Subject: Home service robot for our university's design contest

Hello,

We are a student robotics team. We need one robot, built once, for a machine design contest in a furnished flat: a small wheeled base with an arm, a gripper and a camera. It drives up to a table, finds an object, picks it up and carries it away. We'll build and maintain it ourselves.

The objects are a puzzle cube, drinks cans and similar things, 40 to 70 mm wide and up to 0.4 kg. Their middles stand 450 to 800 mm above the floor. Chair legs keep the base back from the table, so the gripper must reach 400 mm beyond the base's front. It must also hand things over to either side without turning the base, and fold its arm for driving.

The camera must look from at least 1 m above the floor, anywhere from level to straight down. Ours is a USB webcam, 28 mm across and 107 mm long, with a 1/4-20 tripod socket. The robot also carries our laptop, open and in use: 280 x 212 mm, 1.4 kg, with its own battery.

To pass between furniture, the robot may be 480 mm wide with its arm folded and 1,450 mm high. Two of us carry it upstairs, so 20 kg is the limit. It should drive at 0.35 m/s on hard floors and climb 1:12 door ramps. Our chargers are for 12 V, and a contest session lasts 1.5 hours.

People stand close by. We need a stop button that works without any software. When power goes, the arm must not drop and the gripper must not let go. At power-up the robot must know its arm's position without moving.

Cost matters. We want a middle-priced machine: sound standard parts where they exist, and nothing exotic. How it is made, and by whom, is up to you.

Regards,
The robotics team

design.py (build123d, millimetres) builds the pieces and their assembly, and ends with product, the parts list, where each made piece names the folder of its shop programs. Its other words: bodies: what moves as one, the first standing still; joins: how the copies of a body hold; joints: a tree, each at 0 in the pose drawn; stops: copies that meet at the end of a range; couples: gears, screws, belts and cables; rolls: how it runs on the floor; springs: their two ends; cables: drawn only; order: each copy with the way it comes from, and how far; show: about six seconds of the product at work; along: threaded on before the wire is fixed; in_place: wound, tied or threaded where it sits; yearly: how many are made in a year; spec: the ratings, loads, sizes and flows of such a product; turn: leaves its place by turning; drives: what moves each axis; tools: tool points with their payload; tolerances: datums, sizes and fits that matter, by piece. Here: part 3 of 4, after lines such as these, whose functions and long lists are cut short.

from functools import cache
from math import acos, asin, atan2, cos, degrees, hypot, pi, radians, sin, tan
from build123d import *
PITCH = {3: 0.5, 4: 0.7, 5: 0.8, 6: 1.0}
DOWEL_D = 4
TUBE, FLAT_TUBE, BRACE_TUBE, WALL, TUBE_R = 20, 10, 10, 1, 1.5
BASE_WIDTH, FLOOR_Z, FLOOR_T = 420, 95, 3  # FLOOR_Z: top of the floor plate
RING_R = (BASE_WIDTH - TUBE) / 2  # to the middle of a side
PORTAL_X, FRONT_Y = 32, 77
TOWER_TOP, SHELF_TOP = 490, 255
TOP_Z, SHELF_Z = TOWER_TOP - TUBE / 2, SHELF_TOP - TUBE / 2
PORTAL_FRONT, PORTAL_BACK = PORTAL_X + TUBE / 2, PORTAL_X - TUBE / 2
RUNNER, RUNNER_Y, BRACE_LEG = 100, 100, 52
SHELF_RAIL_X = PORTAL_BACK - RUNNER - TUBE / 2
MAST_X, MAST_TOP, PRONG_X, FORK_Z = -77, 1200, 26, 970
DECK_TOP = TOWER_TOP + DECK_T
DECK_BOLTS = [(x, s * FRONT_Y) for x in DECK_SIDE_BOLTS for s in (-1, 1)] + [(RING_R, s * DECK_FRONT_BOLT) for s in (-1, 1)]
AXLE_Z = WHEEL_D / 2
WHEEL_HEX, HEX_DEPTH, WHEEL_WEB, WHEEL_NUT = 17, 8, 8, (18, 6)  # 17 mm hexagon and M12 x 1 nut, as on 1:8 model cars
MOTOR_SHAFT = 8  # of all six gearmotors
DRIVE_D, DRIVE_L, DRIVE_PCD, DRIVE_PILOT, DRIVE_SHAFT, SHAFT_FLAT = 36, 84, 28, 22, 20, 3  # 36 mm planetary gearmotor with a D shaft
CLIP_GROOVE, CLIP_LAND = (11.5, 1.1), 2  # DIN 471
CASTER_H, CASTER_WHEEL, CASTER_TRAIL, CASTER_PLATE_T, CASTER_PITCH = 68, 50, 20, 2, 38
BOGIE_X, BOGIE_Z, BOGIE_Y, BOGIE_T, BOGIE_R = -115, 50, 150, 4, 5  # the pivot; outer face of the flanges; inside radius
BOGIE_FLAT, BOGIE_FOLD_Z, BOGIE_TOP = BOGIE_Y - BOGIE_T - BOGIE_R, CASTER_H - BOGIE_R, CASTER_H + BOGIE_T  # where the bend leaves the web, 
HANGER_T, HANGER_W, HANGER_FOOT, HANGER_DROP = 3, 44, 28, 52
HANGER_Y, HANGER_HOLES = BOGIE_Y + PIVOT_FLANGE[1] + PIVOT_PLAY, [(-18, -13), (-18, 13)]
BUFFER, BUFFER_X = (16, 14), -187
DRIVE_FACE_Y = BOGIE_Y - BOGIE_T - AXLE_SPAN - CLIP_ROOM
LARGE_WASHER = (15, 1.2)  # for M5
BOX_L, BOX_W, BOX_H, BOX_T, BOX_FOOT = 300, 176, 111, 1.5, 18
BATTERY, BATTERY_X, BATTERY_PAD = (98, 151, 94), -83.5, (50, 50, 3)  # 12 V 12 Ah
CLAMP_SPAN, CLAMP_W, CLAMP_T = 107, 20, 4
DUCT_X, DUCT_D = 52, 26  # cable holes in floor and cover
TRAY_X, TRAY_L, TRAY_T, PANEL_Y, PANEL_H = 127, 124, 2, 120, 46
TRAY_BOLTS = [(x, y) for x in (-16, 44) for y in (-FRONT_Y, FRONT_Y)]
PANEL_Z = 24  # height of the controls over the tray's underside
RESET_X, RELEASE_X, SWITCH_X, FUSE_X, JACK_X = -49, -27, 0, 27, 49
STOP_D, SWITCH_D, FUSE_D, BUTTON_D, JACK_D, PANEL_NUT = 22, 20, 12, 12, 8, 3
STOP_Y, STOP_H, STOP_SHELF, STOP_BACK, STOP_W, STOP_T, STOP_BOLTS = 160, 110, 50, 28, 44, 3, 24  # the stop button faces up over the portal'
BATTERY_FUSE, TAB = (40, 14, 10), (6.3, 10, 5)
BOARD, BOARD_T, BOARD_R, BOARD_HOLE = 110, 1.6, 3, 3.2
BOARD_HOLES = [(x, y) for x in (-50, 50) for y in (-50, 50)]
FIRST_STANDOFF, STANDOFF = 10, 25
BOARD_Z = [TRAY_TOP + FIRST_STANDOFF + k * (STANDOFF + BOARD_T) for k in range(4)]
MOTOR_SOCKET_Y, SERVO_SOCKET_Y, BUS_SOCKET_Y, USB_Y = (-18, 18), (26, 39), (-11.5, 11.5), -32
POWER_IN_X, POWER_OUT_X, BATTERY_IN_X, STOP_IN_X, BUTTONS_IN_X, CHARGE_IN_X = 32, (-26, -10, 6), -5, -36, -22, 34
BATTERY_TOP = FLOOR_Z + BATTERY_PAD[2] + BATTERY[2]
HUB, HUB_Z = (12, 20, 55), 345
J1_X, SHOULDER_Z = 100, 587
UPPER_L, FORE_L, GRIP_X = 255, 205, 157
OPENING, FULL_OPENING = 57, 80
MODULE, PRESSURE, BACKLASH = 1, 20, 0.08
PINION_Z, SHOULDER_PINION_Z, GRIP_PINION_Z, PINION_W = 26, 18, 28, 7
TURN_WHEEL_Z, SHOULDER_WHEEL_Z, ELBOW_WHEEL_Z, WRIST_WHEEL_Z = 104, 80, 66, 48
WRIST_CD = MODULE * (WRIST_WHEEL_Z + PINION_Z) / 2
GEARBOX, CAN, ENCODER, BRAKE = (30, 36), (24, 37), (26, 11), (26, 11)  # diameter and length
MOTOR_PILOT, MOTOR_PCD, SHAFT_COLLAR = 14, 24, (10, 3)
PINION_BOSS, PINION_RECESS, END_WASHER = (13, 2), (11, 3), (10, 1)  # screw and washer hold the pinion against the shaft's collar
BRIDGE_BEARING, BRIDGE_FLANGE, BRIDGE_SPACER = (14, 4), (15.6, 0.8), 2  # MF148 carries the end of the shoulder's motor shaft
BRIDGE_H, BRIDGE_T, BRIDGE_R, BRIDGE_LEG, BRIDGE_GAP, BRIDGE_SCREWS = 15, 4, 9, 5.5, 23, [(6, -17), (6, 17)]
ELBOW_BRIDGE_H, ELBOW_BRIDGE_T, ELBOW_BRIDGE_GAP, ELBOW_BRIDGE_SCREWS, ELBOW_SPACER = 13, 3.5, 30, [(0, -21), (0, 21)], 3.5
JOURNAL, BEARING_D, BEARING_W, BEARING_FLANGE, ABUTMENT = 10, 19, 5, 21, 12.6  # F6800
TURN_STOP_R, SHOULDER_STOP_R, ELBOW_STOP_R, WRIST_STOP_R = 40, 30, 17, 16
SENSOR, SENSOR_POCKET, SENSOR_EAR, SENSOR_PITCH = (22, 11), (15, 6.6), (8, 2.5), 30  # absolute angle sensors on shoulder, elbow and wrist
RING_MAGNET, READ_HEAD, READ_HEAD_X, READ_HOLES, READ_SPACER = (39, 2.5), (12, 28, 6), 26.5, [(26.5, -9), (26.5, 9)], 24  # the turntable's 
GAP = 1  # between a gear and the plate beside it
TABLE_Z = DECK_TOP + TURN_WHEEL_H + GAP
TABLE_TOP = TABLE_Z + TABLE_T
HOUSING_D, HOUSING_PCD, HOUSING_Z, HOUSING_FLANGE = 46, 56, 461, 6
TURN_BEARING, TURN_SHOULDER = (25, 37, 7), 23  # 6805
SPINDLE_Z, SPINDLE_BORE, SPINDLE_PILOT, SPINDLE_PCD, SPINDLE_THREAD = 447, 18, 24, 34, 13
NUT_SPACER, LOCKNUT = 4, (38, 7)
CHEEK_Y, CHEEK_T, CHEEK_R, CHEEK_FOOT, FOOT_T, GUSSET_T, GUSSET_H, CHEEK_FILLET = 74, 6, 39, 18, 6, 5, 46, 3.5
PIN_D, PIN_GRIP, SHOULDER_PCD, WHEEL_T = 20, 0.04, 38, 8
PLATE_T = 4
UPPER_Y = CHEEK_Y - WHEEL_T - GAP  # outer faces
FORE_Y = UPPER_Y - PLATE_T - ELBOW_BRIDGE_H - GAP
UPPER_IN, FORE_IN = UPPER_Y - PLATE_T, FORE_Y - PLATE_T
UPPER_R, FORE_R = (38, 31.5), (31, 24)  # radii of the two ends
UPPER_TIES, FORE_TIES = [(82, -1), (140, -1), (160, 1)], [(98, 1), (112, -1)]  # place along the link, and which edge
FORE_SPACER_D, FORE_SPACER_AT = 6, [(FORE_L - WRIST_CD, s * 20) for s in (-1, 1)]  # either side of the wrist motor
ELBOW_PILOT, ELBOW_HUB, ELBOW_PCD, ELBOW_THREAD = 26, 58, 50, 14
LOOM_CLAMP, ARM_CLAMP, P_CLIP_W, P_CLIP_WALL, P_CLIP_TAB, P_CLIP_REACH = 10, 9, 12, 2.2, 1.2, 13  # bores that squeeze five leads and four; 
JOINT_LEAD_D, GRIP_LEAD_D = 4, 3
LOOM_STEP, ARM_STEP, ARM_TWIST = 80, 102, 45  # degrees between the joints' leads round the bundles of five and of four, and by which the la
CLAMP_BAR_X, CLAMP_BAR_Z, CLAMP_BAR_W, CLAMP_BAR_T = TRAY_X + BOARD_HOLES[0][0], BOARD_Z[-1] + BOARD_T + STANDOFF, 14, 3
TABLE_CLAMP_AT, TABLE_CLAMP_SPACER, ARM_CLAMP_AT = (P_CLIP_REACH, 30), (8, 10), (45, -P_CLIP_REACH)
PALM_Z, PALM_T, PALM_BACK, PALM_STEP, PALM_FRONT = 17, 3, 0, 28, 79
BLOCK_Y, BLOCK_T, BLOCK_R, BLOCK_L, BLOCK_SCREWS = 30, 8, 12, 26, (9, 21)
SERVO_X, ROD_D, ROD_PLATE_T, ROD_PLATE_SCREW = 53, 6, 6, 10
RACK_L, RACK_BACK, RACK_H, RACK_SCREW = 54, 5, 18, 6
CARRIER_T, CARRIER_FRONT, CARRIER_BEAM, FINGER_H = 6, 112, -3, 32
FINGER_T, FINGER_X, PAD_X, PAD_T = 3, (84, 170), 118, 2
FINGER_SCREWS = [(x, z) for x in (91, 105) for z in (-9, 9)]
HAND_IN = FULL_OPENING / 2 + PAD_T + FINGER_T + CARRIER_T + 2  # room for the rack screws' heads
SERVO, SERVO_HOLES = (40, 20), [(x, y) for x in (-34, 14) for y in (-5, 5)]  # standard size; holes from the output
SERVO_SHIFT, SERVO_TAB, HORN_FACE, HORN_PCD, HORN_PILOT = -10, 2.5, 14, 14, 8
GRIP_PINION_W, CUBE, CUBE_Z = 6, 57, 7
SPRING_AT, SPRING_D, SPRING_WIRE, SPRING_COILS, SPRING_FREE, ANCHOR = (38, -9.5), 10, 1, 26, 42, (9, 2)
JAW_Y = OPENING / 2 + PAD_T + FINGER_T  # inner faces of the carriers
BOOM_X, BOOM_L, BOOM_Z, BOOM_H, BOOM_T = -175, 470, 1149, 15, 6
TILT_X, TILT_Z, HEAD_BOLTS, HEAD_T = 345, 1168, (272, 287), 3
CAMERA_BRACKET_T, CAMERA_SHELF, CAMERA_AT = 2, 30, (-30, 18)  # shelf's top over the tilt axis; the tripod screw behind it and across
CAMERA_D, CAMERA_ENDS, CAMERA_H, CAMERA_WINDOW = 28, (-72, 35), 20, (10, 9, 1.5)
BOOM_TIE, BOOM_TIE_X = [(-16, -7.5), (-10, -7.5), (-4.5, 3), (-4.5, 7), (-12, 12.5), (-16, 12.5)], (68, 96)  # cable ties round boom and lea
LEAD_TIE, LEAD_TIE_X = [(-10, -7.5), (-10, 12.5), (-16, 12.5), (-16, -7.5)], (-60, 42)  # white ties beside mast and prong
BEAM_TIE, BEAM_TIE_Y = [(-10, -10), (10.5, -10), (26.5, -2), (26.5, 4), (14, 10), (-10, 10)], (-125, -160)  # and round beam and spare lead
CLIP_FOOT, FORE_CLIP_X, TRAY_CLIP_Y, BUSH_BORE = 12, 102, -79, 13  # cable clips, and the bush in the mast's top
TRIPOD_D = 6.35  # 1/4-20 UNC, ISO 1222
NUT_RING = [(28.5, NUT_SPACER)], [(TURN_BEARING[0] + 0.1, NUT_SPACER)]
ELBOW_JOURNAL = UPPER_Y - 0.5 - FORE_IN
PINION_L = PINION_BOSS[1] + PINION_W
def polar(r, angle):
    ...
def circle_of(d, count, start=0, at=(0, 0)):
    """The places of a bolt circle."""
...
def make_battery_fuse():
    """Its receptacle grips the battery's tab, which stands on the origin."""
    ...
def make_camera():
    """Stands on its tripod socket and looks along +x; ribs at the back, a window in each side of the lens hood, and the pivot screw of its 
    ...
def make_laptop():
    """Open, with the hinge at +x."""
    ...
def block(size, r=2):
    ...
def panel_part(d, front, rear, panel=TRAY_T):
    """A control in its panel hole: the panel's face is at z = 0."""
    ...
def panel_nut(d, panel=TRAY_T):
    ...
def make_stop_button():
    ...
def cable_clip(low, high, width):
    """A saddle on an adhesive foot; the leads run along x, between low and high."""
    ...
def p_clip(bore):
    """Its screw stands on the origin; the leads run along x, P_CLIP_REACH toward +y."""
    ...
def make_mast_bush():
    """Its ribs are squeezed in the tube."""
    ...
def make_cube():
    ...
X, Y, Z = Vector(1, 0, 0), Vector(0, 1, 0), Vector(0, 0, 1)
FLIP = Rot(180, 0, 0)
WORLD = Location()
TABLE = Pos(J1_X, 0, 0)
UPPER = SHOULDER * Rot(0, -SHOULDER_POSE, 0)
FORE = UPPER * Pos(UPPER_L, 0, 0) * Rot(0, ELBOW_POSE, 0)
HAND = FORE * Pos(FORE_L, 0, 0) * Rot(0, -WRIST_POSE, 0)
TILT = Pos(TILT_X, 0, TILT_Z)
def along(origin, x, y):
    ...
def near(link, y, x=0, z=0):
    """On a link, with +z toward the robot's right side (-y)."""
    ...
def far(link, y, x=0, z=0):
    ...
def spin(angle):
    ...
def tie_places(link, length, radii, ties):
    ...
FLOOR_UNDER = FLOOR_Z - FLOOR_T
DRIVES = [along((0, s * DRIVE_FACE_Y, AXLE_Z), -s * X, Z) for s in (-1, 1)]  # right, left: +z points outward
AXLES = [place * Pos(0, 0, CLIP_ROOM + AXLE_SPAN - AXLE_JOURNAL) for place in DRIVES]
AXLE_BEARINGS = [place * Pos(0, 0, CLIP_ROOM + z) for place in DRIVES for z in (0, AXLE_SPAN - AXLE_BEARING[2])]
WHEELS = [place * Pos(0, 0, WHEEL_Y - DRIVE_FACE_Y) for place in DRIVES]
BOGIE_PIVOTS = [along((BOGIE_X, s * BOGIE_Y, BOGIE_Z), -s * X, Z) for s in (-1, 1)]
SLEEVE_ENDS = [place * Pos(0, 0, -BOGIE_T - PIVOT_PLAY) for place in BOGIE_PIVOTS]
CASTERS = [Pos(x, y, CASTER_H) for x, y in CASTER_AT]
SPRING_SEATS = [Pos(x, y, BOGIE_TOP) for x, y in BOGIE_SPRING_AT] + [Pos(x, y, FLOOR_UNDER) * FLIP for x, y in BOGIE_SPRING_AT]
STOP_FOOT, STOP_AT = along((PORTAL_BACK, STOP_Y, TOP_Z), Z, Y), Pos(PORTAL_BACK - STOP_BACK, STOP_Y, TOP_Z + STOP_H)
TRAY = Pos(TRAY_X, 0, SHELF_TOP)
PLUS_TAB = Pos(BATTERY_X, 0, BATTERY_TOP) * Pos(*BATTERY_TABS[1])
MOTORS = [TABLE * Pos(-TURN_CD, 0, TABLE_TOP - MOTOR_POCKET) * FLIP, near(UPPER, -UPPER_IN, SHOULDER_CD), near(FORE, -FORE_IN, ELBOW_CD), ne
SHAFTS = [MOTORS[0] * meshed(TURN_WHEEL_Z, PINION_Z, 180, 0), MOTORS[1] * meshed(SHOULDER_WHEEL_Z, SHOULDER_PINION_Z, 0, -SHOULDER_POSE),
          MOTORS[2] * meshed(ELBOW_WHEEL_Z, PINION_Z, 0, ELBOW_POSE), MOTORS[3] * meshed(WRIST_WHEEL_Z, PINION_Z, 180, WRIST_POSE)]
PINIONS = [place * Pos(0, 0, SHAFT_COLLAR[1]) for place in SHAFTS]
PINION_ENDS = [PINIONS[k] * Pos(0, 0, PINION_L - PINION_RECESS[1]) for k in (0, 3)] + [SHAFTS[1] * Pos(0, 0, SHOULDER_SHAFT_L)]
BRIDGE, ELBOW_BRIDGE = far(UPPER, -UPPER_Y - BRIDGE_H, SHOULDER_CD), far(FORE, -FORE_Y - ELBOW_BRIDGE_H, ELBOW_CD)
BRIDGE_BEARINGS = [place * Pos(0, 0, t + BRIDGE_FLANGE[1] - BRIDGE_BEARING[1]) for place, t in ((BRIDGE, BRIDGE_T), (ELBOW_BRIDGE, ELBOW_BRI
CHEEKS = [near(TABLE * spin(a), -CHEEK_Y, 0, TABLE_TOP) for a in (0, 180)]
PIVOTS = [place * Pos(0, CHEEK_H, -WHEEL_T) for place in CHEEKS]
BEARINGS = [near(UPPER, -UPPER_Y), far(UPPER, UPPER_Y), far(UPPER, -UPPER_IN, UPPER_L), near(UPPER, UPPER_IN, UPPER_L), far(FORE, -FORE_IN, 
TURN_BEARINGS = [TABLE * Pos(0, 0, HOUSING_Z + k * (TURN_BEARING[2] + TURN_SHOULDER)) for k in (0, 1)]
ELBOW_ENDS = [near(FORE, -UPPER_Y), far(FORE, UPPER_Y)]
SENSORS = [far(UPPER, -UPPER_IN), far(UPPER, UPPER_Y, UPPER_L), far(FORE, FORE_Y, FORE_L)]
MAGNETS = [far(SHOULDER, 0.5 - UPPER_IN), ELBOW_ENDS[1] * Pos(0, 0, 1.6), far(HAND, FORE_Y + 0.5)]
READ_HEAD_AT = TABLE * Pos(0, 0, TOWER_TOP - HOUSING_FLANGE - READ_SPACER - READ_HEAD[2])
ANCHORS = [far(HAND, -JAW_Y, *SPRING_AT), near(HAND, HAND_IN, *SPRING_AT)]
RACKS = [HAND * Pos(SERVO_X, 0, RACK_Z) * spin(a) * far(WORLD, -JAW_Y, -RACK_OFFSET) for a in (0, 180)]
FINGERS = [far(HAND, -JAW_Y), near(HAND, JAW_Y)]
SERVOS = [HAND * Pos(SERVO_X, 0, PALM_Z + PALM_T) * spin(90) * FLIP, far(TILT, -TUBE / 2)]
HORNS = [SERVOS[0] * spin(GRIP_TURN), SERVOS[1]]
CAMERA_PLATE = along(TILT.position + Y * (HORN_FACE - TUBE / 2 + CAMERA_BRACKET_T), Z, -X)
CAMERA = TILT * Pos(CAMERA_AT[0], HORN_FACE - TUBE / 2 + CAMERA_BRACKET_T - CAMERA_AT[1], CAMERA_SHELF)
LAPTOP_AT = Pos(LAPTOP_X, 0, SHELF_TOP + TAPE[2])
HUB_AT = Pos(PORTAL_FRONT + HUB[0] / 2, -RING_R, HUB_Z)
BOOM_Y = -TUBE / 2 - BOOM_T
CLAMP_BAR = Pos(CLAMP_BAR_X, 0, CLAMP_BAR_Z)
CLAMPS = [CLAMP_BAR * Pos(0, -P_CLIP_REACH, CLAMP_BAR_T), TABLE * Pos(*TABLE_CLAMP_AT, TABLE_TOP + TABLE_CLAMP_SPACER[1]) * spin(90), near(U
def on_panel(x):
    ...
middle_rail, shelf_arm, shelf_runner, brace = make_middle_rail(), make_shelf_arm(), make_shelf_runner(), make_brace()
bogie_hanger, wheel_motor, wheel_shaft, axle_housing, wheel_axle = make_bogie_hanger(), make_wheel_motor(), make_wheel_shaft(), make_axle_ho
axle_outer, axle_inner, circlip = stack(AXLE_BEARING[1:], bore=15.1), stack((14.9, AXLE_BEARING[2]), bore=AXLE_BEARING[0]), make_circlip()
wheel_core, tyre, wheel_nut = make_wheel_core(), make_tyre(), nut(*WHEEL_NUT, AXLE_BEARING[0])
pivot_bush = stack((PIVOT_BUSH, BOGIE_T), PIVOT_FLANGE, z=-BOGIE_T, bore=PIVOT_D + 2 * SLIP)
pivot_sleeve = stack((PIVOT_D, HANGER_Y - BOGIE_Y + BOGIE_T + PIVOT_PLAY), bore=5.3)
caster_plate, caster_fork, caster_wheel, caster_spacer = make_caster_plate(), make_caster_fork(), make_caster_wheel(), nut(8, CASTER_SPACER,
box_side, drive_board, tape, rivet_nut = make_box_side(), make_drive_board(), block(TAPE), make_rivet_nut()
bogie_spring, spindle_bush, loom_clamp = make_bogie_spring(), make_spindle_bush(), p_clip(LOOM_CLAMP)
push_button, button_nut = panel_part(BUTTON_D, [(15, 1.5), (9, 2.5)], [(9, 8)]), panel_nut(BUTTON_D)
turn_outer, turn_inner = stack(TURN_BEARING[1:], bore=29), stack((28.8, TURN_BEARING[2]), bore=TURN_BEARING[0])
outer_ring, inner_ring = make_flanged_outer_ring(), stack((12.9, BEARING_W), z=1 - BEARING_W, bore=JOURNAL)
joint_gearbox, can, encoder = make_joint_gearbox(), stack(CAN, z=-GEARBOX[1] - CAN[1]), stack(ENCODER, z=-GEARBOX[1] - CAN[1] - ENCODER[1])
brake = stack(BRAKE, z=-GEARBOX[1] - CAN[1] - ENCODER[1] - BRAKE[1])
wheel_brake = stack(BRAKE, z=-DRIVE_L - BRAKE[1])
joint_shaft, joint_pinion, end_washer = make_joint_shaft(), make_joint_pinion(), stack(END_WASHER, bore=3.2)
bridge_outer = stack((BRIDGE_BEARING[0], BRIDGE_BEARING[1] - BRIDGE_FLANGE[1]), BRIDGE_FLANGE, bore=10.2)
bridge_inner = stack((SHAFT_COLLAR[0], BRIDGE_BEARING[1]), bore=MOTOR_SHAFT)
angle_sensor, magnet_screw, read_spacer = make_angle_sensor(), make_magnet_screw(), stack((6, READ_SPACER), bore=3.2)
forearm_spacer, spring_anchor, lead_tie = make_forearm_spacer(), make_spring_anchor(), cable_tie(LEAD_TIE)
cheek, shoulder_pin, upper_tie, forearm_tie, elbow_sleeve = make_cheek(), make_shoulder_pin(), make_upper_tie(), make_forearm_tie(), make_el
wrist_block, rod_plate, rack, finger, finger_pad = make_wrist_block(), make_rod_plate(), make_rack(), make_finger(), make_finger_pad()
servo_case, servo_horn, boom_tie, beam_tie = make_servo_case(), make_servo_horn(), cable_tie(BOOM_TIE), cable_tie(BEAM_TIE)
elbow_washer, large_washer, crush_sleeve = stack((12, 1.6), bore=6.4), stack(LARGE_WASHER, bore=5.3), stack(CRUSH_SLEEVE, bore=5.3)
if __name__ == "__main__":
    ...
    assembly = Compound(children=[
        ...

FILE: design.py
        *[along((x, s * RUNNER_Y, SHELF_TOP - FLAT_TUBE / 2), -X, s * Y) * shelf_runner for x in (PORTAL_BACK, SHELF_RAIL_X - TUBE / 2) for s in (-1, 1)],  # Shelf runner
        *[along((PORTAL_BACK, s * RING_R, SHELF_TOP - TUBE - BRACE_LEG), Z - X, -Z - X) * brace for s in (-1, 1)],  # Brace
        along((PORTAL_BACK, 0, TOP_Z), -X, -Z) * make_mast_foot(),  # Mast foot-1
        along((MAST_X, 0, TOP_Z), Z, -X) * make_mast(),  # Mast-1
        along((MAST_X + TUBE / 2, 0, FORK_Z), X, -Z) * make_fork_bar(),  # Fork bar-1
        along((PRONG_X, 0, FORK_Z), Z, X) * make_prong(),  # Prong-1

        Pos(0, 0, FLOOR_UNDER) * make_floor_plate(),  # Floor plate-1
        *[Pos(x, y, FLOOR_Z + WALL) * button_screw(4, 10) for x, y in RING_BOLT_AT],  # Ring bolt
        *[Pos(x, y, FLOOR_UNDER) * FLIP * lock_nut(4) for x, y in RING_BOLT_AT],  # Ring nut
        *[along((BOGIE_X, s * HANGER_Y, FLOOR_UNDER), s * Y, s * X) * bogie_hanger for s in (-1, 1)],  # Bogie hanger
        *[Pos(x, y, FLOOR_Z) * button_screw(4, 12) for x, y in HANGER_BOLT_AT],  # Hanger bolt
        *[Pos(x, y, FLOOR_UNDER - HANGER_T) * FLIP * lock_nut(4) for x, y in HANGER_BOLT_AT],  # Hanger nut
        WORLD * make_bogie(),  # Bogie-1
        *[place * pivot_bush for place in BOGIE_PIVOTS],  # Bogie bush
        *[place * pivot_sleeve for place in SLEEVE_ENDS],  # Bogie sleeve
        *[place * Pos(0, 0, HANGER_Y + HANGER_T - BOGIE_Y) * button_screw(5, 20) for place in BOGIE_PIVOTS],  # Bogie bolt
        *[place * FLIP * large_washer for place in SLEEVE_ENDS],  # Bogie washer
        *[place * FLIP * Pos(0, 0, LARGE_WASHER[1]) * lock_nut(5) for place in SLEEVE_ENDS],  # Bogie nut
        Pos(BUFFER_X, 0, FLOOR_UNDER) * make_buffer(),  # Bogie buffer-1
        *[place * bogie_spring for place in SPRING_SEATS[:2]],  # Bogie spring
        *[place * cap_screw(5, 12) for place in SPRING_SEATS],  # Spring seat screw
        *[place * FLIP * Pos(0, 0, t) * lock_nut(5) for place, t in zip(SPRING_SEATS, (BOGIE_T, BOGIE_T, FLOOR_T, FLOOR_T))],  # Spring seat nut
        *[place * wheel_motor for place in DRIVES],  # Wheel motor
        *[place * wheel_shaft for place in DRIVES],  # Wheel motor shaft
        *[place * wheel_brake for place in DRIVES],  # Wheel brake
        *[place * axle_housing for place in DRIVES],  # Axle housing
        *[place * Pos(x, y, BOGIE_Y - DRIVE_FACE_Y) * cap_screw(3, 35) for place in DRIVES for x, y in DRIVE_HOLES],  # Wheel motor screw
        *[place * axle_outer for place in AXLE_BEARINGS],  # Axle bearing outer ring
        *[place * axle_inner for place in AXLE_BEARINGS],  # Axle bearing inner ring
        *[place * wheel_axle for place in AXLES],  # Wheel axle
        *[place * Pos(0, 0, CLIP_LAND + CLIP_GROOVE[1] - 1) * circlip for place in AXLES],  # Axle circlip
        *[place * wheel_core for place in WHEELS],  # Wheel core
        *[place * tyre for place in WHEELS],  # Tyre
        *[place * Pos(0, 0, HEX_DEPTH + WHEEL_WEB) * wheel_nut for place in WHEELS],  # Wheel nut with thread lock
        *[place * caster_plate for place in CASTERS],  # Caster plate
        *[place * caster_fork for place in CASTERS],  # Caster fork
        *[near(place, 0, -CASTER_TRAIL, CASTER_WHEEL / 2 - CASTER_H) * caster_wheel for place in CASTERS],  # Caster wheel
        *[Pos(x, y, CASTER_H) * caster_spacer for x, y in CASTER_BOLT_AT],  # Caster spacer
        *[Pos(x, y, FLOOR_Z - 0.07) * sunk_screw(4, 10) for x, y in CASTER_BOLT_AT],  # Spacer screw
        *[Pos(x, y, CASTER_H - CASTER_PLATE_T) * FLIP * button_screw(4, 10) for x, y in CASTER_BOLT_AT + REAR_CASTER_BOLT_AT],  # Caster bolt
        *[Pos(x, y, BOGIE_TOP) * clinch_nut(4) for x, y in REAR_CASTER_BOLT_AT],  # Caster nut

        *[Pos(BATTERY_X, s * 45, FLOOR_Z) * block(BATTERY_PAD) for s in (-1, 1)],  # Battery pad
        Pos(BATTERY_X, 0, BATTERY_TOP - BATTERY[2]) * make_battery(),  # Battery-1
        PLUS_TAB * make_battery_fuse(),  # Battery fuse-1
        Pos(BATTERY_X, 0, BATTERY_TOP) * make_battery_clamp(),  # Battery clamp-1
        *[Pos(x, y, BATTERY_TOP + CLAMP_T) * cap_screw(5, 110) for x, y in CLAMP_BOLT_AT],  # Clamp bolt
        *[Pos(x, y, FLOOR_UNDER) * FLIP * clinch_nut(5) for x, y in CLAMP_BOLT_AT],  # Clamp nut
        *[Pos(0, s * (BOX_W / 2 - BOX_T), FLOOR_Z) * spin(-s * 90) * box_side for s in (-1, 1)],  # Box side
        Pos(0, 0, FLOOR_Z) * make_box_cover(),  # Box cover-1
        Pos(0, 0, FLOOR_Z) * spin(180) * make_battery_cover(),  # Battery cover-1
        *[Pos(x, y, FLOOR_Z + BOX_T) * button_screw(4, 12) for x, y in BOX_BOLT_AT],  # Box bolt
        *[Pos(x, y, FLOOR_UNDER) * FLIP * lock_nut(4) for x, y in BOX_BOLT_AT],  # Box nut
        *[Pos(x, y, FLOOR_Z + BOX_T) * button_screw(4, 8) for x, y in COVER_BOLT_AT],  # Cover bolt
        *[Pos(x, y, FLOOR_UNDER) * FLIP * clinch_nut(4) for x, y in COVER_BOLT_AT],  # Cover nut
        Pos(DUCT_X, 0, FLOOR_UNDER) * grommet(DUCT_D, DUCT_D - 5, FLOOR_T),  # Floor grommet-1
        Pos(DUCT_X, 0, FLOOR_Z + BOX_H - BOX_T) * grommet(DUCT_D, DUCT_D - 5, BOX_T),  # Cover grommet-1
        Pos(PORTAL_FRONT - WALL, 0, TOP_Z) * Plane.YZ.location * make_beam_grommet(),  # Beam grommet-1
        Pos(MAST_X, 0, MAST_TOP) * make_mast_bush(),  # Mast bush-1

        TRAY * spin(90) * make_board_tray(),  # Board tray-1
        *[TRAY * Pos(x, y, TRAY_T) * cap_screw(4, 12) for x, y in TRAY_BOLTS],  # Tray bolt
        *[TRAY * Pos(x, y) * rivet_nut for x, y in TRAY_BOLTS],  # Tray nut
        TRAY * Pos(POWER_OUT_X[0], TRAY_CLIP_Y, TRAY_T) * spin(90) * cable_clip(12.3, 16.9, 4.6),  # Tray cable clip-1
        *[TRAY * Pos(x, y, TRAY_T) * standoff(FIRST_STANDOFF) for x, y in BOARD_HOLES],  # Short standoff
        *[TRAY * Pos(x, y, 0) * FLIP * lock_nut(3) for x, y in BOARD_HOLES],  # Standoff nut
        Pos(TRAY_X, 0, BOARD_Z[0]) * make_control_board(),  # Control board-1
        *[Pos(TRAY_X, 0, z) * drive_board for z in BOARD_Z[1:]],  # Drive board
        *[Pos(TRAY_X + x, y, z + BOARD_T) * standoff(STANDOFF) for z in BOARD_Z[:-1] for x, y in BOARD_HOLES],  # Standoff
        *[Pos(TRAY_X + x, y, BOARD_Z[-1] + BOARD_T) * standoff(STANDOFF) for x, y in BOARD_HOLES[:2]],  # Standoff
        *[Pos(TRAY_X + x, y, BOARD_Z[-1] + BOARD_T) * button_screw(3, 6) for x, y in BOARD_HOLES[2:]],  # Board screw
        CLAMP_BAR * make_clamp_bar(),  # Clamp bar-1
        *[CLAMP_BAR * Pos(0, y, CLAMP_BAR_T) * button_screw(3, 8) for _, y in BOARD_HOLES[:2]],  # Clamp bar screw
        *[place * loom_clamp for place in CLAMPS[:2]],  # Loom clamp
        CLAMPS[0] * Pos(0, 0, P_CLIP_TAB) * button_screw(4, 12),  # Tower clamp screw-1
        CLAMPS[0] * Pos(0, 0, -CLAMP_BAR_T) * FLIP * lock_nut(4),  # Tower clamp nut-1
        on_panel(SWITCH_X) * panel_part(SWITCH_D, [(23, 2), (17, 3)], [(8, 7), (19, 11)]),  # Main switch-1
        on_panel(FUSE_X) * panel_part(FUSE_D, [(15, 3), (12, 8)], [(4, 6), (11, 18)]),  # Fuse holder-1
        on_panel(JACK_X) * panel_part(JACK_D, [(10, 2)], [(6.5, 7)]),  # Charging socket-1
        on_panel(FUSE_X) * panel_nut(FUSE_D),  # Fuse holder nut-1
        on_panel(JACK_X) * panel_nut(JACK_D),  # Socket nut-1
        on_panel(RESET_X) * push_button,  # Reset button-1
        on_panel(RELEASE_X) * push_button,  # Brake release button-1
        *[on_panel(x) * button_nut for x in (RESET_X, RELEASE_X)],  # Button nut
        STOP_FOOT * make_stop_bracket(),  # Stop bracket-1
        *[STOP_FOOT * Pos(x, y, STOP_T) * cap_screw(4, 16) for x, y in circle_of(STOP_BOLTS, 2, -90)],  # Stop bracket bolt
        *[STOP_FOOT * Pos(x, y) * rivet_nut for x, y in circle_of(STOP_BOLTS, 2, -90)],  # Stop bracket nut
        STOP_AT * make_stop_button(),  # Stop button-1
        STOP_AT * panel_nut(STOP_D, STOP_T),  # Stop button nut-1
        *[Pos(x, s * RUNNER_Y, SHELF_TOP) * tape for x in (PORTAL_BACK - RUNNER / 2 - 5, SHELF_RAIL_X - TUBE / 2 - RUNNER / 2) for s in (-1, 1)],  # Laptop tape
        LAPTOP_AT * make_laptop(),  # Laptop-1
        HUB_AT * block(HUB),  # USB hub-1

        TABLE * Pos(0, 0, TOWER_TOP) * make_deck(),  # Deck-1
        *[Pos(x, y, DECK_TOP) * cap_screw(4, 16) for x, y in DECK_BOLTS],  # Deck bolt
        *[Pos(x, y, TOWER_TOP) * rivet_nut for x, y in DECK_BOLTS],  # Deck nut
        TABLE * Pos(0, 0, HOUSING_Z) * make_turn_housing(),  # Turn housing-1
        TABLE * Pos(0, 0, DECK_TOP) * make_turn_wheel(),  # Turn wheel-1
        *[TABLE * Pos(x, y, TOWER_TOP - HOUSING_FLANGE) * FLIP * cap_screw(4, 20) for x, y in circle_of(HOUSING_PCD, 4, 45)],  # Housing screw
        *[place * turn_outer for place in TURN_BEARINGS],  # Turn bearing outer ring
        *[place * turn_inner for place in TURN_BEARINGS],  # Turn bearing inner ring
        TABLE * Pos(0, 0, SPINDLE_Z) * make_turn_spindle(),  # Turn spindle-1
        TURN_BEARINGS[0] * Pos(0, 0, TURN_BEARING[2]) * make_bearing_spacer(),  # Bearing spacer-1
        TURN_BEARINGS[0] * Pos(0, 0, -NUT_SPACER) * make_nut_ring(),  # Nut ring-1
        TURN_BEARINGS[0] * Pos(0, 0, -NUT_SPACER - LOCKNUT[1]) * make_locknut(),  # Spindle nut-1
        TURN_BEARINGS[0] * Pos(0, 0, 0.5 - NUT_SPACER) * stack(RING_MAGNET, bore=NUT_RING[0][0][0] + 0.1),  # Ring magnet-1
        READ_HEAD_AT * make_read_head(),  # Turn sensor-1
        *[READ_HEAD_AT * Pos(x, y, READ_HEAD[2]) * read_spacer for x, y in READ_HOLES],  # Turn sensor spacer
        *[READ_HEAD_AT * Pos(x, y) * FLIP * cap_screw(3, 35) for x, y in READ_HOLES],  # Turn sensor screw
        TABLE * Pos(0, 0, TABLE_Z) * make_turntable(),  # Turntable-1

        *[TABLE * Pos(x, y, TABLE_TOP) * button_screw(4, 12) for x, y in circle_of(SPINDLE_PCD, 6)],  # Turntable screw
        *[TABLE * place * spindle_bush for place in (Pos(0, 0, SPINDLE_Z) * FLIP, Pos(0, 0, TABLE_TOP - 1))],  # Spindle bush
        CLAMPS[1] * FLIP * stack(TABLE_CLAMP_SPACER, bore=4.3),  # Table clamp spacer-1
        CLAMPS[1] * Pos(0, 0, P_CLIP_TAB) * button_screw(4, 16),  # Table clamp screw-1

        *[place * joint_gearbox for place in MOTORS],  # Joint gearbox
        *[place * can for place in MOTORS],  # Joint motor
        *[place * encoder for place in MOTORS],  # Joint encoder
        *[place * brake for place in MOTORS],  # Joint brake
        *[SHAFTS[k] * joint_shaft for k in (0, 3)],  # Joint motor shaft
        SHAFTS[1] * make_shoulder_shaft(),  # Shoulder motor shaft-1
        SHAFTS[2] * make_elbow_motor_shaft(),  # Elbow motor shaft-1
        *[place * Pos(x, y, PLATE_T - 0.04) * sunk_screw(3, 8) for place in MOTORS for x, y in motor_holes(0)],  # Motor screw
        *[PINIONS[k] * joint_pinion for k in (0, 2, 3)],  # Joint pinion
        PINIONS[1] * make_shoulder_pinion(),  # Shoulder pinion-1
        *[place * end_washer for place in PINION_ENDS],  # Pinion washer
        *[place * Pos(0, 0, END_WASHER[1]) * button_screw(3, 8) for place in PINION_ENDS],  # Pinion end screw with thread lock
        PINIONS[1] * Pos(0, 0, PINION_L) * stack((SHAFT_COLLAR[0], BRIDGE_SPACER), bore=MOTOR_SHAFT + 0.1),  # Pinion spacer-1
        BRIDGE * make_pinion_bridge(),  # Pinion bridge-1
        PINIONS[2] * Pos(0, 0, PINION_L - PINION_RECESS[1]) * stack((SHAFT_COLLAR[0], ELBOW_SPACER), bore=MOTOR_SHAFT + 0.1),  # Elbow pinion spacer-1
        ELBOW_BRIDGE * make_elbow_bridge(),  # Elbow bridge-1
        *[place * bridge_outer for place in BRIDGE_BEARINGS],  # Bridge bearing outer ring
        *[place * bridge_inner for place in BRIDGE_BEARINGS],  # Bridge bearing inner ring
        *[far(FORE, -FORE_IN, x, z) * button_screw(4, 12) for x, z in ELBOW_BRIDGE_SCREW_AT],  # Elbow bridge screw
        *[BRIDGE * Pos(x, y) * FLIP * button_screw(4, 20) for x, y in BRIDGE_SCREWS],  # Bridge screw
        *[place * magnet_screw for place in MAGNETS],  # Magnet screw with thread lock
        *[place * angle_sensor for place in SENSORS],  # Angle sensor
        *[place * Pos(x, y, SENSOR_EAR[1]) * button_screw(3, 6) for place in SENSORS for x, y in sensor_holes(0)],  # Sensor screw
        *[place * outer_ring for place in BEARINGS],  # Pivot bearing outer ring
        *[place * inner_ring for place in BEARINGS],  # Pivot bearing inner ring
        TABLE * Pos(-TURN_STOP_R, 0, TABLE_Z) * FLIP * cap_screw(4, 6),  # Stop screw-1
        near(UPPER, -UPPER_Y, -SHOULDER_STOP_R) * cap_screw(4, 6),  # Stop screw-2
        *[near(FORE, -FORE_Y, x) * cap_screw(4, 6) for x in (ELBOW_STOP_R, FORE_L - WRIST_STOP_R)],  # Stop screw

        *[place * cheek for place in CHEEKS],  # Cheek
        *[TABLE * Pos(x, y, TABLE_TOP + FOOT_T) * button_screw(4, 12) for x, y in FOOT_SCREW_AT],  # Cheek screw
        *[TABLE * Pos(x, y, TABLE_Z) * dowel(DOWEL_D, 12) for x, y in FOOT_DOWEL_AT],  # Cheek dowel
        PIVOTS[0] * make_shoulder_wheel(),  # Shoulder wheel-1
        PIVOTS[1] * make_shoulder_flange(),  # Shoulder flange-1
        *[place * Pos(0, 0, -BEARING_W - 0.5) * shoulder_pin for place in PIVOTS],  # Shoulder pin
        *[place * Pos(x, y, WHEEL_T + CHEEK_T) * button_screw(4, 12) for place in PIVOTS for x, y in circle_of(SHOULDER_PCD, 6, 30)],  # Hub screw

        near(UPPER, -UPPER_IN) * make_upper_drive_plate(),  # Upper drive plate-1
        near(UPPER, UPPER_Y) * make_upper_idle_plate(),  # Upper idle plate-1
        *[place * upper_tie for place in tie_places(UPPER, UPPER_L, UPPER_R, UPPER_TIES)],  # Upper tie
        *[side(UPPER, s * UPPER_Y, x, z) * button_screw(3, 12) for side, s in ((near, -1), (far, 1)) for x, z in UPPER_TIE_HOLES],  # Upper tie screw
        near(UPPER, ELBOW_BRIDGE_H - UPPER_IN, UPPER_L) * make_elbow_wheel(),  # Elbow wheel-1
        *[near(UPPER, -UPPER_Y, x, z) * button_screw(4, 12) for x, z in circle_of(ELBOW_PCD, 3, 0, (UPPER_L, 0))],  # Elbow wheel screw
        CLAMPS[2] * p_clip(ARM_CLAMP),  # Arm clamp-1
        CLAMPS[2] * Pos(0, 0, P_CLIP_TAB) * button_screw(4, 6),  # Arm clamp screw-1

        near(FORE, -FORE_IN) * make_forearm_drive_plate(),  # Forearm drive plate-1
        near(FORE, FORE_Y) * make_forearm_idle_plate(),  # Forearm idle plate-1
        *[place * forearm_tie for place in tie_places(FORE, FORE_L, FORE_R, FORE_TIES)],  # Forearm tie
        *[near(FORE, FORE_IN, x, z) * forearm_spacer for x, z in FORE_SPACER_AT],  # Forearm spacer
        *[side(FORE, s * FORE_Y, x, z) * button_screw(3, 12) for side, s in ((near, -1), (far, 1)) for x, z in FORE_TIE_HOLES],  # Forearm tie screw
        near(FORE, FORE_IN, FORE_CLIP_X) * cable_clip(2.9, 10.2, 4.2),  # Forearm cable clip-1
        near(FORE, FORE_IN + ELBOW_JOURNAL) * make_elbow_shaft(),  # Elbow shaft-1
        *[side(FORE, s * FORE_Y) * elbow_sleeve for side, s in ((near, -1), (far, 1))],  # Elbow sleeve
        *[place * elbow_washer for place in ELBOW_ENDS],  # Elbow washer
        ELBOW_ENDS[0] * Pos(0, 0, 1.6) * button_screw(6, 12),  # Elbow screw with thread lock-1

        near(HAND, FORE_Y + 0.5) * make_wrist_shaft(),  # Wrist shaft-1
        near(HAND, -FORE_Y - GAP) * make_wrist_wheel(),  # Wrist wheel-1
        *[near(HAND, y) * wrist_block for y in (BLOCK_Y + BLOCK_T, -BLOCK_Y)],  # Wrist block
        *[HAND * Pos(0, FORE_Y + 0.5 - z, -r - 5) * FLIP * set_screw(5) for z, r in WRIST_FLAT_AT],  # Wrist set screw
        HAND * Pos(0, 0, PALM_Z) * make_palm_plate(),  # Palm plate-1
        *[HAND * Pos(x, y, PALM_Z + PALM_T) * button_screw(3, 10) for x, y in PALM_HOLES],  # Palm screw
        *[near(HAND, y, SERVO_X) * rod_plate for y in (-HAND_IN, HAND_IN + ROD_PLATE_T)],  # Rod plate
        *[near(HAND, HAND_IN + ROD_PLATE_T, SERVO_X + x, z) * dowel(ROD_D, 2 * (HAND_IN + ROD_PLATE_T)) for x, z in RODS],  # Guide rod
        *[place * rack for place in RACKS],  # Rack
        near(HAND, -JAW_Y) * make_long_carrier(),  # Long carrier-1
        near(HAND, JAW_Y + CARRIER_T) * make_short_carrier(),  # Short carrier-1
        *[place * Pos(0, s * RACK_SCREW, -CARRIER_T) * FLIP * button_screw(3, 12) for place in RACKS for s in (-1, 1)],  # Rack screw
        *[place * finger for place in FINGERS],  # Finger
        *[place * Pos(0, 0, FINGER_T) * finger_pad for place in FINGERS],  # Finger pad
        *[place * Pos(x, y, FINGER_T - 0.04) * sunk_screw(3, 8) for place in FINGERS for x, y in FINGER_SCREWS],  # Finger screw
        *[place * spring_anchor for place in ANCHORS],  # Spring anchor
        ANCHORS[0] * Pos(0, 0, ANCHOR[1]) * make_grip_spring(),  # Grip spring-1
        *[place * servo_case for place in SERVOS],  # Servo
        *[place * servo_horn for place in HORNS],  # Servo horn
        *[place * Pos(x, y, -SERVO_TAB) * FLIP * button_screw(3, 6) for place in SERVOS for x, y in SERVO_HOLES],  # Servo screw
        HORNS[0] * Pos(0, 0, HORN_FACE) * make_grip_pinion(),  # Grip pinion-1
        *[HORNS[0] * Pos(x, y, HORN_FACE + GRIP_PINION_W) * button_screw(3, 10) for x, y in circle_of(HORN_PCD, 4)],  # Pinion screw
        HAND * Pos(GRIP_X, 0, CUBE_Z) * make_cube(),  # Puzzle cube-1

        near(WORLD, -TUBE / 2, 0, BOOM_Z) * make_boom(),  # Boom-1
        *[near(WORLD, BOOM_Y, x, BOOM_Z) * large_washer for x in (MAST_X, PRONG_X)],  # Boom washer
        *[far(WORLD, TUBE / 2, x, BOOM_Z) * large_washer for x in (MAST_X, PRONG_X)],  # Boom washer
        *[far(WORLD, WALL - TUBE / 2, x, BOOM_Z) * crush_sleeve for x in (MAST_X, PRONG_X)],  # Crush sleeve
        *[near(WORLD, BOOM_Y - LARGE_WASHER[1], x, BOOM_Z) * button_screw(5, 40) for x in (MAST_X, PRONG_X)],  # Boom bolt
        *[far(WORLD, TUBE / 2 + LARGE_WASHER[1], x, BOOM_Z) * lock_nut(5) for x in (MAST_X, PRONG_X)],  # Boom nut
        *[along((x, 0, BOOM_Z), Y, Z) * lead_tie for x in LEAD_TIE_X],  # White cable tie
        *[along((x, 0, BOOM_Z), Y, Z) * boom_tie for x in BOOM_TIE_X],  # Boom cable tie
        *[near(WORLD, y, PORTAL_X, TOP_Z) * beam_tie for y in BEAM_TIE_Y],  # Beam cable tie
        near(TILT, HEAD_T - TUBE / 2) * make_servo_plate(),  # Servo plate-1
        *[near(WORLD, BOOM_Y, x, BOOM_Z) * button_screw(4, 16) for x in HEAD_BOLTS],  # Head bolt
        *[far(WORLD, HEAD_T - TUBE / 2, x, BOOM_Z) * lock_nut(4) for x in HEAD_BOLTS],  # Head nut
        CAMERA_PLATE * make_camera_bracket(),  # Camera bracket-1
        *[HORNS[1] * Pos(x, y, HORN_FACE + CAMERA_BRACKET_T) * button_screw(3, 6) for x, y in circle_of(HORN_PCD, 4)],  # Horn screw
        CAMERA * make_camera(),  # Camera-1
        CAMERA * Plane.YZ.location * Pos(0, CAMERA_H, CAMERA_ENDS[1] - 6) * stack((CAMERA_D - 4, 2)),  # Camera lens-1
        CAMERA * Pos(0, 0, -CAMERA_BRACKET_T) * FLIP * button_screw(TRIPOD_D, 8),  # Tripod screw-1
    ])


# ================================================================ the product
def c(name, *numbers):
    """Copies of a piece by number; (first, last) gives a run."""
    return [f"{name}-{k}" for n in numbers for k in (range(n[0], n[1] + 1) if isinstance(n, tuple) else [n])]


def point(frame, x=0, y=0, z=0):
    return [round(v, 3) for v in (frame * Pos(x, y, z)).position]


def way(frame, x, y, z):
    return [round(v, 5) for v in (frame * Pos(x, y, z)).position - frame.position]


def made(material, finish, *names):
    return {name: {"folder": name.lower().replace(" ", "_"), "material": material, "finish": finish} for name in names}


def bought(what, *names, **more):
    return {name: {"bought": what, **more} for name in names}


def thread(d, start, end, male=False, pitch=None):
    return {"male": male, "d": d, "pitch": pitch or PITCH[d], "from": list(start), "to": list(end)}


def threads(d, places, start, end):
    return [thread(d, (*p, start), (*p, end)) for p in places]


def panel_thread(d, male, panel=TRAY_T):
    return [thread(d, (0, 0, 0 if male else -panel), (0, 0, -panel - PANEL_NUT - 2 * male), male, 1)]


def put(copies, source=(0, 0, 1), travel=40, **more):
    return {"put": [copies] if isinstance(copies, str) else copies, "from": list(source), "travel": travel, **more}


def first(copy):
    return {"put": [copy] if isinstance(copy, str) else copy}


def hinge(name, on, moves, at, axis, span=None, **more):
    return {"name": name, "type": "hinge", "on": on, "moves": moves, "at": at, "axis": list(axis), **({"range": list(span)} if span else {}), **more}


def joined(how, *pairs):
    return [[a, b, how] for a, b in pairs]


def cable(d, finish, *legs):
    """A cable through corners, each rounded; a leg is (body, frame, corner, corner, ...)."""
    corners = [(body, Vector(point(frame, *p))) for body, frame, *places in legs for p in places]
    through = [[corners[0][0], corners[0][1], (corners[1][1] - corners[0][1]).normalized()]]
    for (_, before), (body, here), (_, after) in zip(corners, corners[1:], corners[2:]):
        come, go = (here - before).normalized(), (after - here).normalized()
        reach = 3.4 * d * tan(radians(come.get_angle(go)) / 2)
        through += [[body, here - come * reach, come], [body, here + go * reach, go]] if reach > d else [[body, here, (come + go).normalized()]]
    through.append([corners[-1][0], corners[-1][1], (corners[-1][1] - corners[-2][1]).normalized()])
    return {"d": d, "finish": finish, "through": [[body, [round(v, 2) for v in p], [round(v, 4) for v in t]] for body, p, t in through]}


ALU, SHEET, STAINLESS, GEAR_ALU, GEAR_STEEL = "aluminium 6061-T6", "aluminium 5052-H32", "stainless steel 304", "aluminium 7075-T6", "alloy steel 42CrMo4"
GREY, BLACK = "#85888a anodised", "black anodised"
RED_LEAD, WHITE_LEAD, BLACK_LEAD = "#b42323 plastic", "#e8e8ec plastic", "black plastic"
JOINT_MOTOR = ("planetary gear motor 30 mm, 12 V 17 W, 264:1, 3 N m rated, 4.5 N m peak, 30 rpm, with Hall encoder, suppression capacitors and spring-applied brake 0.015 N m; "
               "8 mm keyed shaft in ball bearings for 150 N at 10 mm, cut to length")
WHEEL_MOTOR = "planetary gear motor 36 mm, 12 V 15 W, 60:1, 1.5 N m rated, 3 N m peak, 80 rpm, with Hall encoder, suppression capacitors and spring-applied brake 0.015 N m"
WHEEL_UNIT = "robot wheel 120 x 24, rubber tread moulded on to its core, 17 mm hexagon"
SERVO_UNIT = "standard digital servo 6 V, metal gears, 1.9 N m stall, 180 degrees, with potentiometer and 25T disc horn"
CASTER_UNIT, CAMERA_UNIT = "swivel caster 50 mm, 30 kg, holes on 38 x 38", "USB webcam 5 V 1 W, tripod socket 1/4-20"
PIVOT_UNIT, BRIDGE_UNIT = "flanged ball bearing F6800-2Z 10x19x5", "flanged ball bearing MF148-2Z 8x14x4"
NEAR, FAR, ABOVE, BELOW, AHEAD, BEHIND = (0, -1, 0), (0, 1, 0), (0, 0, 1), (0, 0, -1), (1, 0, 0), (-1, 0, 0)
HAND_UP, HAND_DOWN = way(HAND, 0, 0, 1), way(HAND, 0, 0, -1)
TURN_RATIO, SHOULDER_RATIO = TURN_WHEEL_Z / PINION_Z, SHOULDER_WHEEL_Z / SHOULDER_PINION_Z
ELBOW_RATIO, WRIST_RATIO = ELBOW_WHEEL_Z / PINION_Z, WRIST_WHEEL_Z / PINION_Z
CASTER_NAMES = ("right caster", "left caster", "right rear caster", "left rear caster")
RACK_RATIO = radians(MODULE * GRIP_PINION_Z / 2)
JAW_RANGE = [-OPENING / 2, (FULL_OPENING - OPENING) / 2]


MOTOR_SHAFTS = ["Joint motor shaft-1", "Shoulder motor shaft-1", "Elbow motor shaft-1", "Joint motor shaft-2"]


def motor_case(k):
    return c("Joint gearbox", k) + c("Joint motor", k) + c("Joint encoder", k) + c("Joint brake", k)


def motor_screws(k):
    return c("Motor screw", (4 * k - 3, 4 * k))


def bearing(name, k):
    return c(f"{name} bearing outer ring", k) + c(f"{name} bearing inner ring", k)


def end_screw(k):
    return c("Pinion washer", k) + c("Pinion end screw with thread lock", k)


TURN_PINION, ELBOW_PINION, WRIST_PINION = ["Joint pinion-1", *end_screw(1)], ["Joint pinion-2", "Elbow pinion spacer-1"], ["Joint pinion-3", *end_screw(2)]


def sensor(k):
    return c("Angle sensor", k) + c("Sensor screw", 2 * k - 1, 2 * k)


def fit_motor(k, pinion, outward):
    inward = [-v for v in outward]
    return [put(motor_case(k) + [MOTOR_SHAFTS[k - 1]], inward, 25), put(motor_screws(k), outward, 15), *[put(copy, outward, 20) for copy in pinion]]


def fit_sensor(k):
    return [put(f"Magnet screw with thread lock-{k}", FAR, 15), put(sensor(k)[0], FAR, 15), put(sensor(k)[1:], FAR, 15)]


def caster(k):
    return c("Caster plate", k) + c("Caster fork", k) + c("Caster wheel", k)


def drive_steps(k, outward):
    inward = [-v for v in outward]
    return [put(f"Bogie bush-{k}", outward, 10),
            {"group": f"axle {k}", "steps": [first(f"Axle housing-{k}"), put(bearing("Axle", 2 * k - 1), inward, 15), put(bearing("Axle", 2 * k), outward, 15),
                                             put(f"Wheel axle-{k}", outward), put(f"Axle circlip-{k}", inward, 10), put(c("Wheel motor", k) + c("Wheel motor shaft", k) + c("Wheel brake", k), inward, 25)]},
            {"put": [f"@axle {k}"], "path": [[0, 42 * inward[1], 0], [60, 0, 0]]}, put(c("Wheel motor screw", (4 * k - 3, 4 * k)), outward),
            put(f"Bogie sleeve-{k}", outward, 10), put(f"Bogie hanger-{k}", outward, 40), put(f"Bogie bolt-{k}", outward, 25), put(f"Bogie washer-{k}", inward, 15), put(f"Bogie nut-{k}", inward, 15),
            put(c("Wheel core", k) + c("Tyre", k), outward, 30), put(f"Wheel nut with thread lock-{k}", outward, 15)]


def jaw_steps(k, carrier, outward):
    inward = [-v for v in outward]
    return {"group": f"jaw {k}", "steps": [first(carrier), put(f"Finger-{k}", inward, 10), put(c("Finger screw", (4 * k - 3, 4 * k)), inward, 15), put(f"Finger pad-{k}", inward, 10),
                                           put(f"Rack-{k}", inward, 10), put(c("Rack screw", 2 * k - 1, 2 * k), outward, 15)]}


def cheek_steps(k, flange, outward):
    inward = [-v for v in outward]
    return {"group": f"cheek {k}", "steps": [first(f"Cheek-{k}"), put(flange, inward, 10), put(f"Shoulder pin-{k}", inward, 20), put(c("Hub screw", (6 * k - 5, 6 * k)), outward, 20)]}


REAR, FRONT, EDGE_Y = TRAY_X - BOARD / 2 + 2, TRAY_X + BOARD / 2 - 2, BOARD / 2 - 2
PLUG_Z = [z + BOARD_T + 3 for z in BOARD_Z]
CONTROL_Z = SHELF_TOP + PANEL_Z
ENCODER_Y = GEARBOX[1] + CAN[1] + ENCODER[1] / 2
TAB_Z, SENSOR_LEAD = BATTERY_TOP + 3, 8.5
LOOM_Y, LOOM_R, LOOM_D = 30, 33, 12
TOWER_LOOM_Z, TABLE_LOOM_Z = [point(place, z=LOOM_CLAMP / 2 + P_CLIP_WALL)[2] for place in CLAMPS[:2]]
ARM_LOOM_Y = UPPER_IN - ARM_CLAMP / 2 - P_CLIP_WALL


def through_spindle(board, y, lane, angle, d=JOINT_LEAD_D):
    """From a socket on a board's rear edge through the tower's clamp, up the hollow spindle and through the turntable's; angle is its place in the bundle."""
    x, across = polar((LOOM_CLAMP - d) / 2, angle)
    return (("base", WORLD, (REAR, y, PLUG_Z[board]), (lane, y, PLUG_Z[board]), (DUCT_X + x, across, TOWER_LOOM_Z - x), (J1_X + x, across, TOWER_LOOM_Z - x)),
            ("turntable", TABLE, (x, across, TABLE_LOOM_Z - across), (x, ARM_LOOM_Y + across, TABLE_LOOM_Z - across)))


def over_shoulder(angle, end=85, d=JOINT_LEAD_D):
    """Across the shoulder's axis and through the upper arm's clamp."""
    down, across = polar((ARM_CLAMP - d) / 2, ARM_TWIST + angle)
    return "upper arm", UPPER, *[(x, ARM_LOOM_Y + across, -down) for x in (0, ARM_CLAMP_AT[0] + P_CLIP_W / 2, end)]


def over_elbow(y, z):
    """Up the upper arm and in an arch over the elbow."""
    return (("upper arm", UPPER, (170, y, z), (UPPER_L - 25, y, LOOM_R)),
            ("forearm", FORE, *[(x, y, z) for x, z in (polar(1.12 * LOOM_R, a) for a in (200, 155, 115))]))


def to_mast(y, x):
    """Down inside the mast and along its foot to the tower."""
    return (MAST_X + x / 2, y, MAST_TOP + 16), (MAST_X + x / 2, y, MAST_TOP - 12), (MAST_X + x, y, BOOM_Z + 14), (MAST_X + x, y, BOOM_Z - 14), (MAST_X + x, y, TOP_Z), (DUCT_X + 6, y, TOP_Z)


WRIST_LEAD = cable(JOINT_LEAD_D, WHITE_LEAD, *through_spindle(3, MOTOR_SOCKET_Y[0], DUCT_X + 6, -LOOM_STEP / 2), over_shoulder(-ARM_STEP), *over_elbow(LOOM_Y, 1),
                   ("forearm", FORE, (50, LOOM_Y, 28), (78, FORE_IN - 5, 0), (115, FORE_IN - 5, 0), (135, ENCODER_Y - FORE_IN, 0), (FORE_L - WRIST_CD - ENCODER[0] / 2, ENCODER_Y - FORE_IN, 0)))
SPIRAL_WRAP = {**WRIST_LEAD, "d": LOOM_D, "through": WRIST_LEAD["through"][-16:-6]}
GRIP_LEAD = cable(GRIP_LEAD_D, WHITE_LEAD, *through_spindle(0, SERVO_SOCKET_Y[0], DUCT_X - 8, 180, GRIP_LEAD_D), over_shoulder(180, d=GRIP_LEAD_D), *over_elbow(LOOM_Y - 3.6, 3.5),
                  ("forearm", FORE, (50, LOOM_Y - 3.6, 28), (78, FORE_IN - 8.6, 0), (118, FORE_IN - 8.6, 0), (140, 28, 25), (160, 24, 30)),
                  ("hand", HAND, (-26, -8, 62), (-6, -22, 62), (8, 22, 58), (29, 14, 23), (29, -29, 23), (29, -29, 46), (SERVO_X - SERVO[1] / 2, -26, 46)))

# Rails
#   Battery, 12 V 12 Ah -> fuse 15 A on its tab -> main switch, in 2.5 mm2. ON leads to the control board; OFF leaves the robot dead, and leads through the panel's 3 A fuse to the charging socket.
#   Stop circuit, 12 V 0.75 A: a fuse -> stop button -> a self-holding relay, which only the panel's reset button pulls in. So twisting the stop button out starts nothing.
#     The controller reads button and latch, and takes no start from a reset button that is stuck.
#   Motor rail, 12 V 13 A: two relays in series on the control board -> one red two-core lead to each drive board. One closes first, on a 22 ohm resistor, which charges
#     the capacitors; the other then bridges that, and a capacitor holds it back whatever the controller does. Both coils are fed from the latch, and the first returns through
#     the charging socket's break contact, so the robot can't drive off on its charger's lead. The controller watches the rail come up, and won't start if a relay has stuck.
#   Run line, 12 V 0.9 A: motor rail -> 1.1 A fuse -> the latch's second contact -> a core of the bus -> each drive board's relay coil and brakes. The stop button drops both without firmware.
#     On drive board 1 a capacitor of 10,000 uF behind a diode, charged through 47 ohm, feeds the wheel brakes' 48 ohm on: it falls to half voltage in 0.33 s, while the resistors slow the base.
#   Release line, 12 V 0.5 A: the stop circuit's fuse -> the panel's brake release button -> a core of the bus. While it is held the arm's four brakes lift, with the drives dead and no controller; the wheels' stay shut.
#   Servo rail, 6 V 5 A: a step-down converter on the motor rail, so the stop button cuts it too.
#   Logic rail, 12 V 0.5 A: a fuse ahead of the relays -> the six-core bus leads from board to board, with I2C. Each controller makes 5 V for itself, its encoders and its sensors.
#   The top board's second bus socket stays free.
#   The laptop has its own battery, and feeds hub and camera with 5 V 0.9 A over its blue and black leads.
# Loads
#   Wheel motors, encoders and brakes: drive board 1, eight-core leads. Turntable and shoulder: drive board 2. Wrist and elbow: drive board 3.
#   Each joint has one nine-core lead for motor, encoder, brake and angle sensor; the sensor's three cores branch off near the joint. So the pose is known at power-up, without a homing run.
#   Each motor has one bridge. Solder jumpers set its limit: 2.1 A for wheels and shoulder, 1.6 A for the elbow, 0.8 A for turntable and wrist.
#   The six brakes, 1.5 W each, have a 0.5 A fuse on each drive board, and close without power. The arm's hold 4 N m at the gearbox, so they slip below its peak.
#   Without the run line each drive board's 8 A relay changes its two motors over from their bridges to 10 ohm each: 0.8 A at full speed. That stops the base at 1.9 m/s2 at most,
#     and lets a released arm sink no faster than it is driven.
#   Stop button, reset button and brake release button: a two-core lead each to the control board.
#   Gripper and camera servos: three-core leads from the control board, which measures the gripper's current and stops closing at 0.8 A.
#   Camera: white USB lead to the hub. Control board: yellow-green USB lead.
# Each lead gets its keyed plug after it is drawn through spindle, mast or grommet; the plugs are not drawn
CABLES = [
    cable(3.5, RED_LEAD, ("base", PLUS_TAB, (BATTERY_FUSE[0] - TAB[0], 0, TAB[2]), (58, 0, TAB[2])),
          ("base", WORLD, (20, 10, 175), (DUCT_X + 5, 10, 175), (DUCT_X + 5, 4, 198), (DUCT_X + 5, 4, 228), (DUCT_X + 9, 45, 250), (DUCT_X + 9, 66, 312), (TRAY_X + SWITCH_X, 70, 312),
           (TRAY_X + SWITCH_X, PANEL_Y - 22, 312), (TRAY_X + SWITCH_X, PANEL_Y - 22, CONTROL_Z + 4))),
    cable(3.5, BLACK_LEAD, ("base", WORLD, (BATTERY_X + BATTERY_TABS[0][0], BATTERY_TABS[0][1] - 5, TAB_Z), (BATTERY_X + BATTERY_TABS[0][0], 32, TAB_Z), (-30, 32, TAB_Z), (20, -10, 175),
                                (DUCT_X + 5, -10, 175), (DUCT_X + 5, -4, 198), (DUCT_X + 5, -4, 236), (DUCT_X + 4, 52, 258), (DUCT_X + 4, 74, 304), (TRAY_X + BATTERY_IN_X + 2.5, 74, 304),
                                (TRAY_X + BATTERY_IN_X + 2.5, 72, PLUG_Z[0]), (TRAY_X + BATTERY_IN_X + 2.5, EDGE_Y - 6, PLUG_Z[0]))),
    cable(3.2, RED_LEAD, ("base", WORLD, (TRAY_X + FUSE_X, PANEL_Y - 31, CONTROL_Z), (TRAY_X + FUSE_X, 72, CONTROL_Z), (TRAY_X + SWITCH_X + 2.5, 72, CONTROL_Z), (TRAY_X + SWITCH_X + 2.5, PANEL_Y - 25, CONTROL_Z))),
    cable(3.2, RED_LEAD, ("base", WORLD, (TRAY_X + SWITCH_X - 2.5, PANEL_Y - 25, CONTROL_Z), (TRAY_X + SWITCH_X - 2.5, 89, CONTROL_Z), (TRAY_X + BATTERY_IN_X - 2.5, 72, PLUG_Z[0]),
                              (TRAY_X + BATTERY_IN_X - 2.5, EDGE_Y - 6, PLUG_Z[0]))),
    cable(2, RED_LEAD, ("base", WORLD, (TRAY_X + FUSE_X, PANEL_Y - 20, CONTROL_Z + 5.5), (TRAY_X + FUSE_X, PANEL_Y - 20, 298), (TRAY_X + JACK_X, PANEL_Y - 11, 298), (TRAY_X + JACK_X, PANEL_Y - 11, CONTROL_Z + 3.25))),
    cable(3, BLACK_LEAD, ("base", STOP_AT, (0, 0, -STOP_T - 40), (0, 0, -70)),
          ("base", WORLD, (PORTAL_BACK - 8, STOP_Y, 500), (PORTAL_BACK - 8, STOP_Y, 460), (PORTAL_X, RING_R - 12, 430), (PORTAL_X, RING_R - 12, 300), (DUCT_X - 4, 104, 284),
           (DUCT_X + 12, 82, PLUG_Z[0]), (TRAY_X + STOP_IN_X, 72, PLUG_Z[0]), (TRAY_X + STOP_IN_X, EDGE_Y, PLUG_Z[0]))),
    *[cable(3, BLACK_LEAD, ("base", WORLD, (TRAY_X + x, PANEL_Y - 15, CONTROL_Z), (TRAY_X + x, 93, CONTROL_Z), (TRAY_X + pins, 72, PLUG_Z[0]), (TRAY_X + pins, EDGE_Y, PLUG_Z[0])))
      for x, pins in ((RESET_X, BUTTONS_IN_X - 2.5), (RELEASE_X, BUTTONS_IN_X + 2.5))],
    cable(3, BLACK_LEAD, ("base", WORLD, (TRAY_X + JACK_X, PANEL_Y - 14, CONTROL_Z), (TRAY_X + JACK_X, 84, CONTROL_Z), (TRAY_X + CHARGE_IN_X, 64, PLUG_Z[0]), (TRAY_X + CHARGE_IN_X, EDGE_Y, PLUG_Z[0]))),
    *[cable(4.5, RED_LEAD, ("base", WORLD, (TRAY_X + x, -EDGE_Y, PLUG_Z[0]), (TRAY_X + x, -out, PLUG_Z[0]), *loop, (TRAY_X + POWER_IN_X, -out, PLUG_Z[k]), (TRAY_X + POWER_IN_X, -EDGE_Y, PLUG_Z[k])))
      for k, x, out, loop in zip((1, 2, 3), POWER_OUT_X, (102, 82, 76), ([(106, -102, 212), (128, -102, 192), (156, -102, 212)], [], []))],
    *[cable(3.5, BLACK_LEAD, ("base", WORLD, (FRONT, BUS_SOCKET_Y[1], low), (FRONT + 16, BUS_SOCKET_Y[1], low), (FRONT + 16, BUS_SOCKET_Y[0], high), (FRONT, BUS_SOCKET_Y[0], high)))
      for low, high in zip(PLUG_Z, PLUG_Z[1:])],
    *[cable(4, BLACK_LEAD, ("bogie", WORLD, (16.5, s * (DRIVE_FACE_Y - DRIVE_L + 6), AXLE_Z), (DUCT_X - 3, s * (DRIVE_FACE_Y - DRIVE_L + 6), AXLE_Z)),
            ("base", WORLD, (DUCT_X - 3, s * 5, AXLE_Z), (DUCT_X - 3, s * 5, 210), (DUCT_X - 3, s * 5, 228), (DUCT_X - 3, y, 262), (DUCT_X - 3, y, PLUG_Z[1]), (REAR, y, PLUG_Z[1]))) for s, y in zip((-1, 1), MOTOR_SOCKET_Y)],
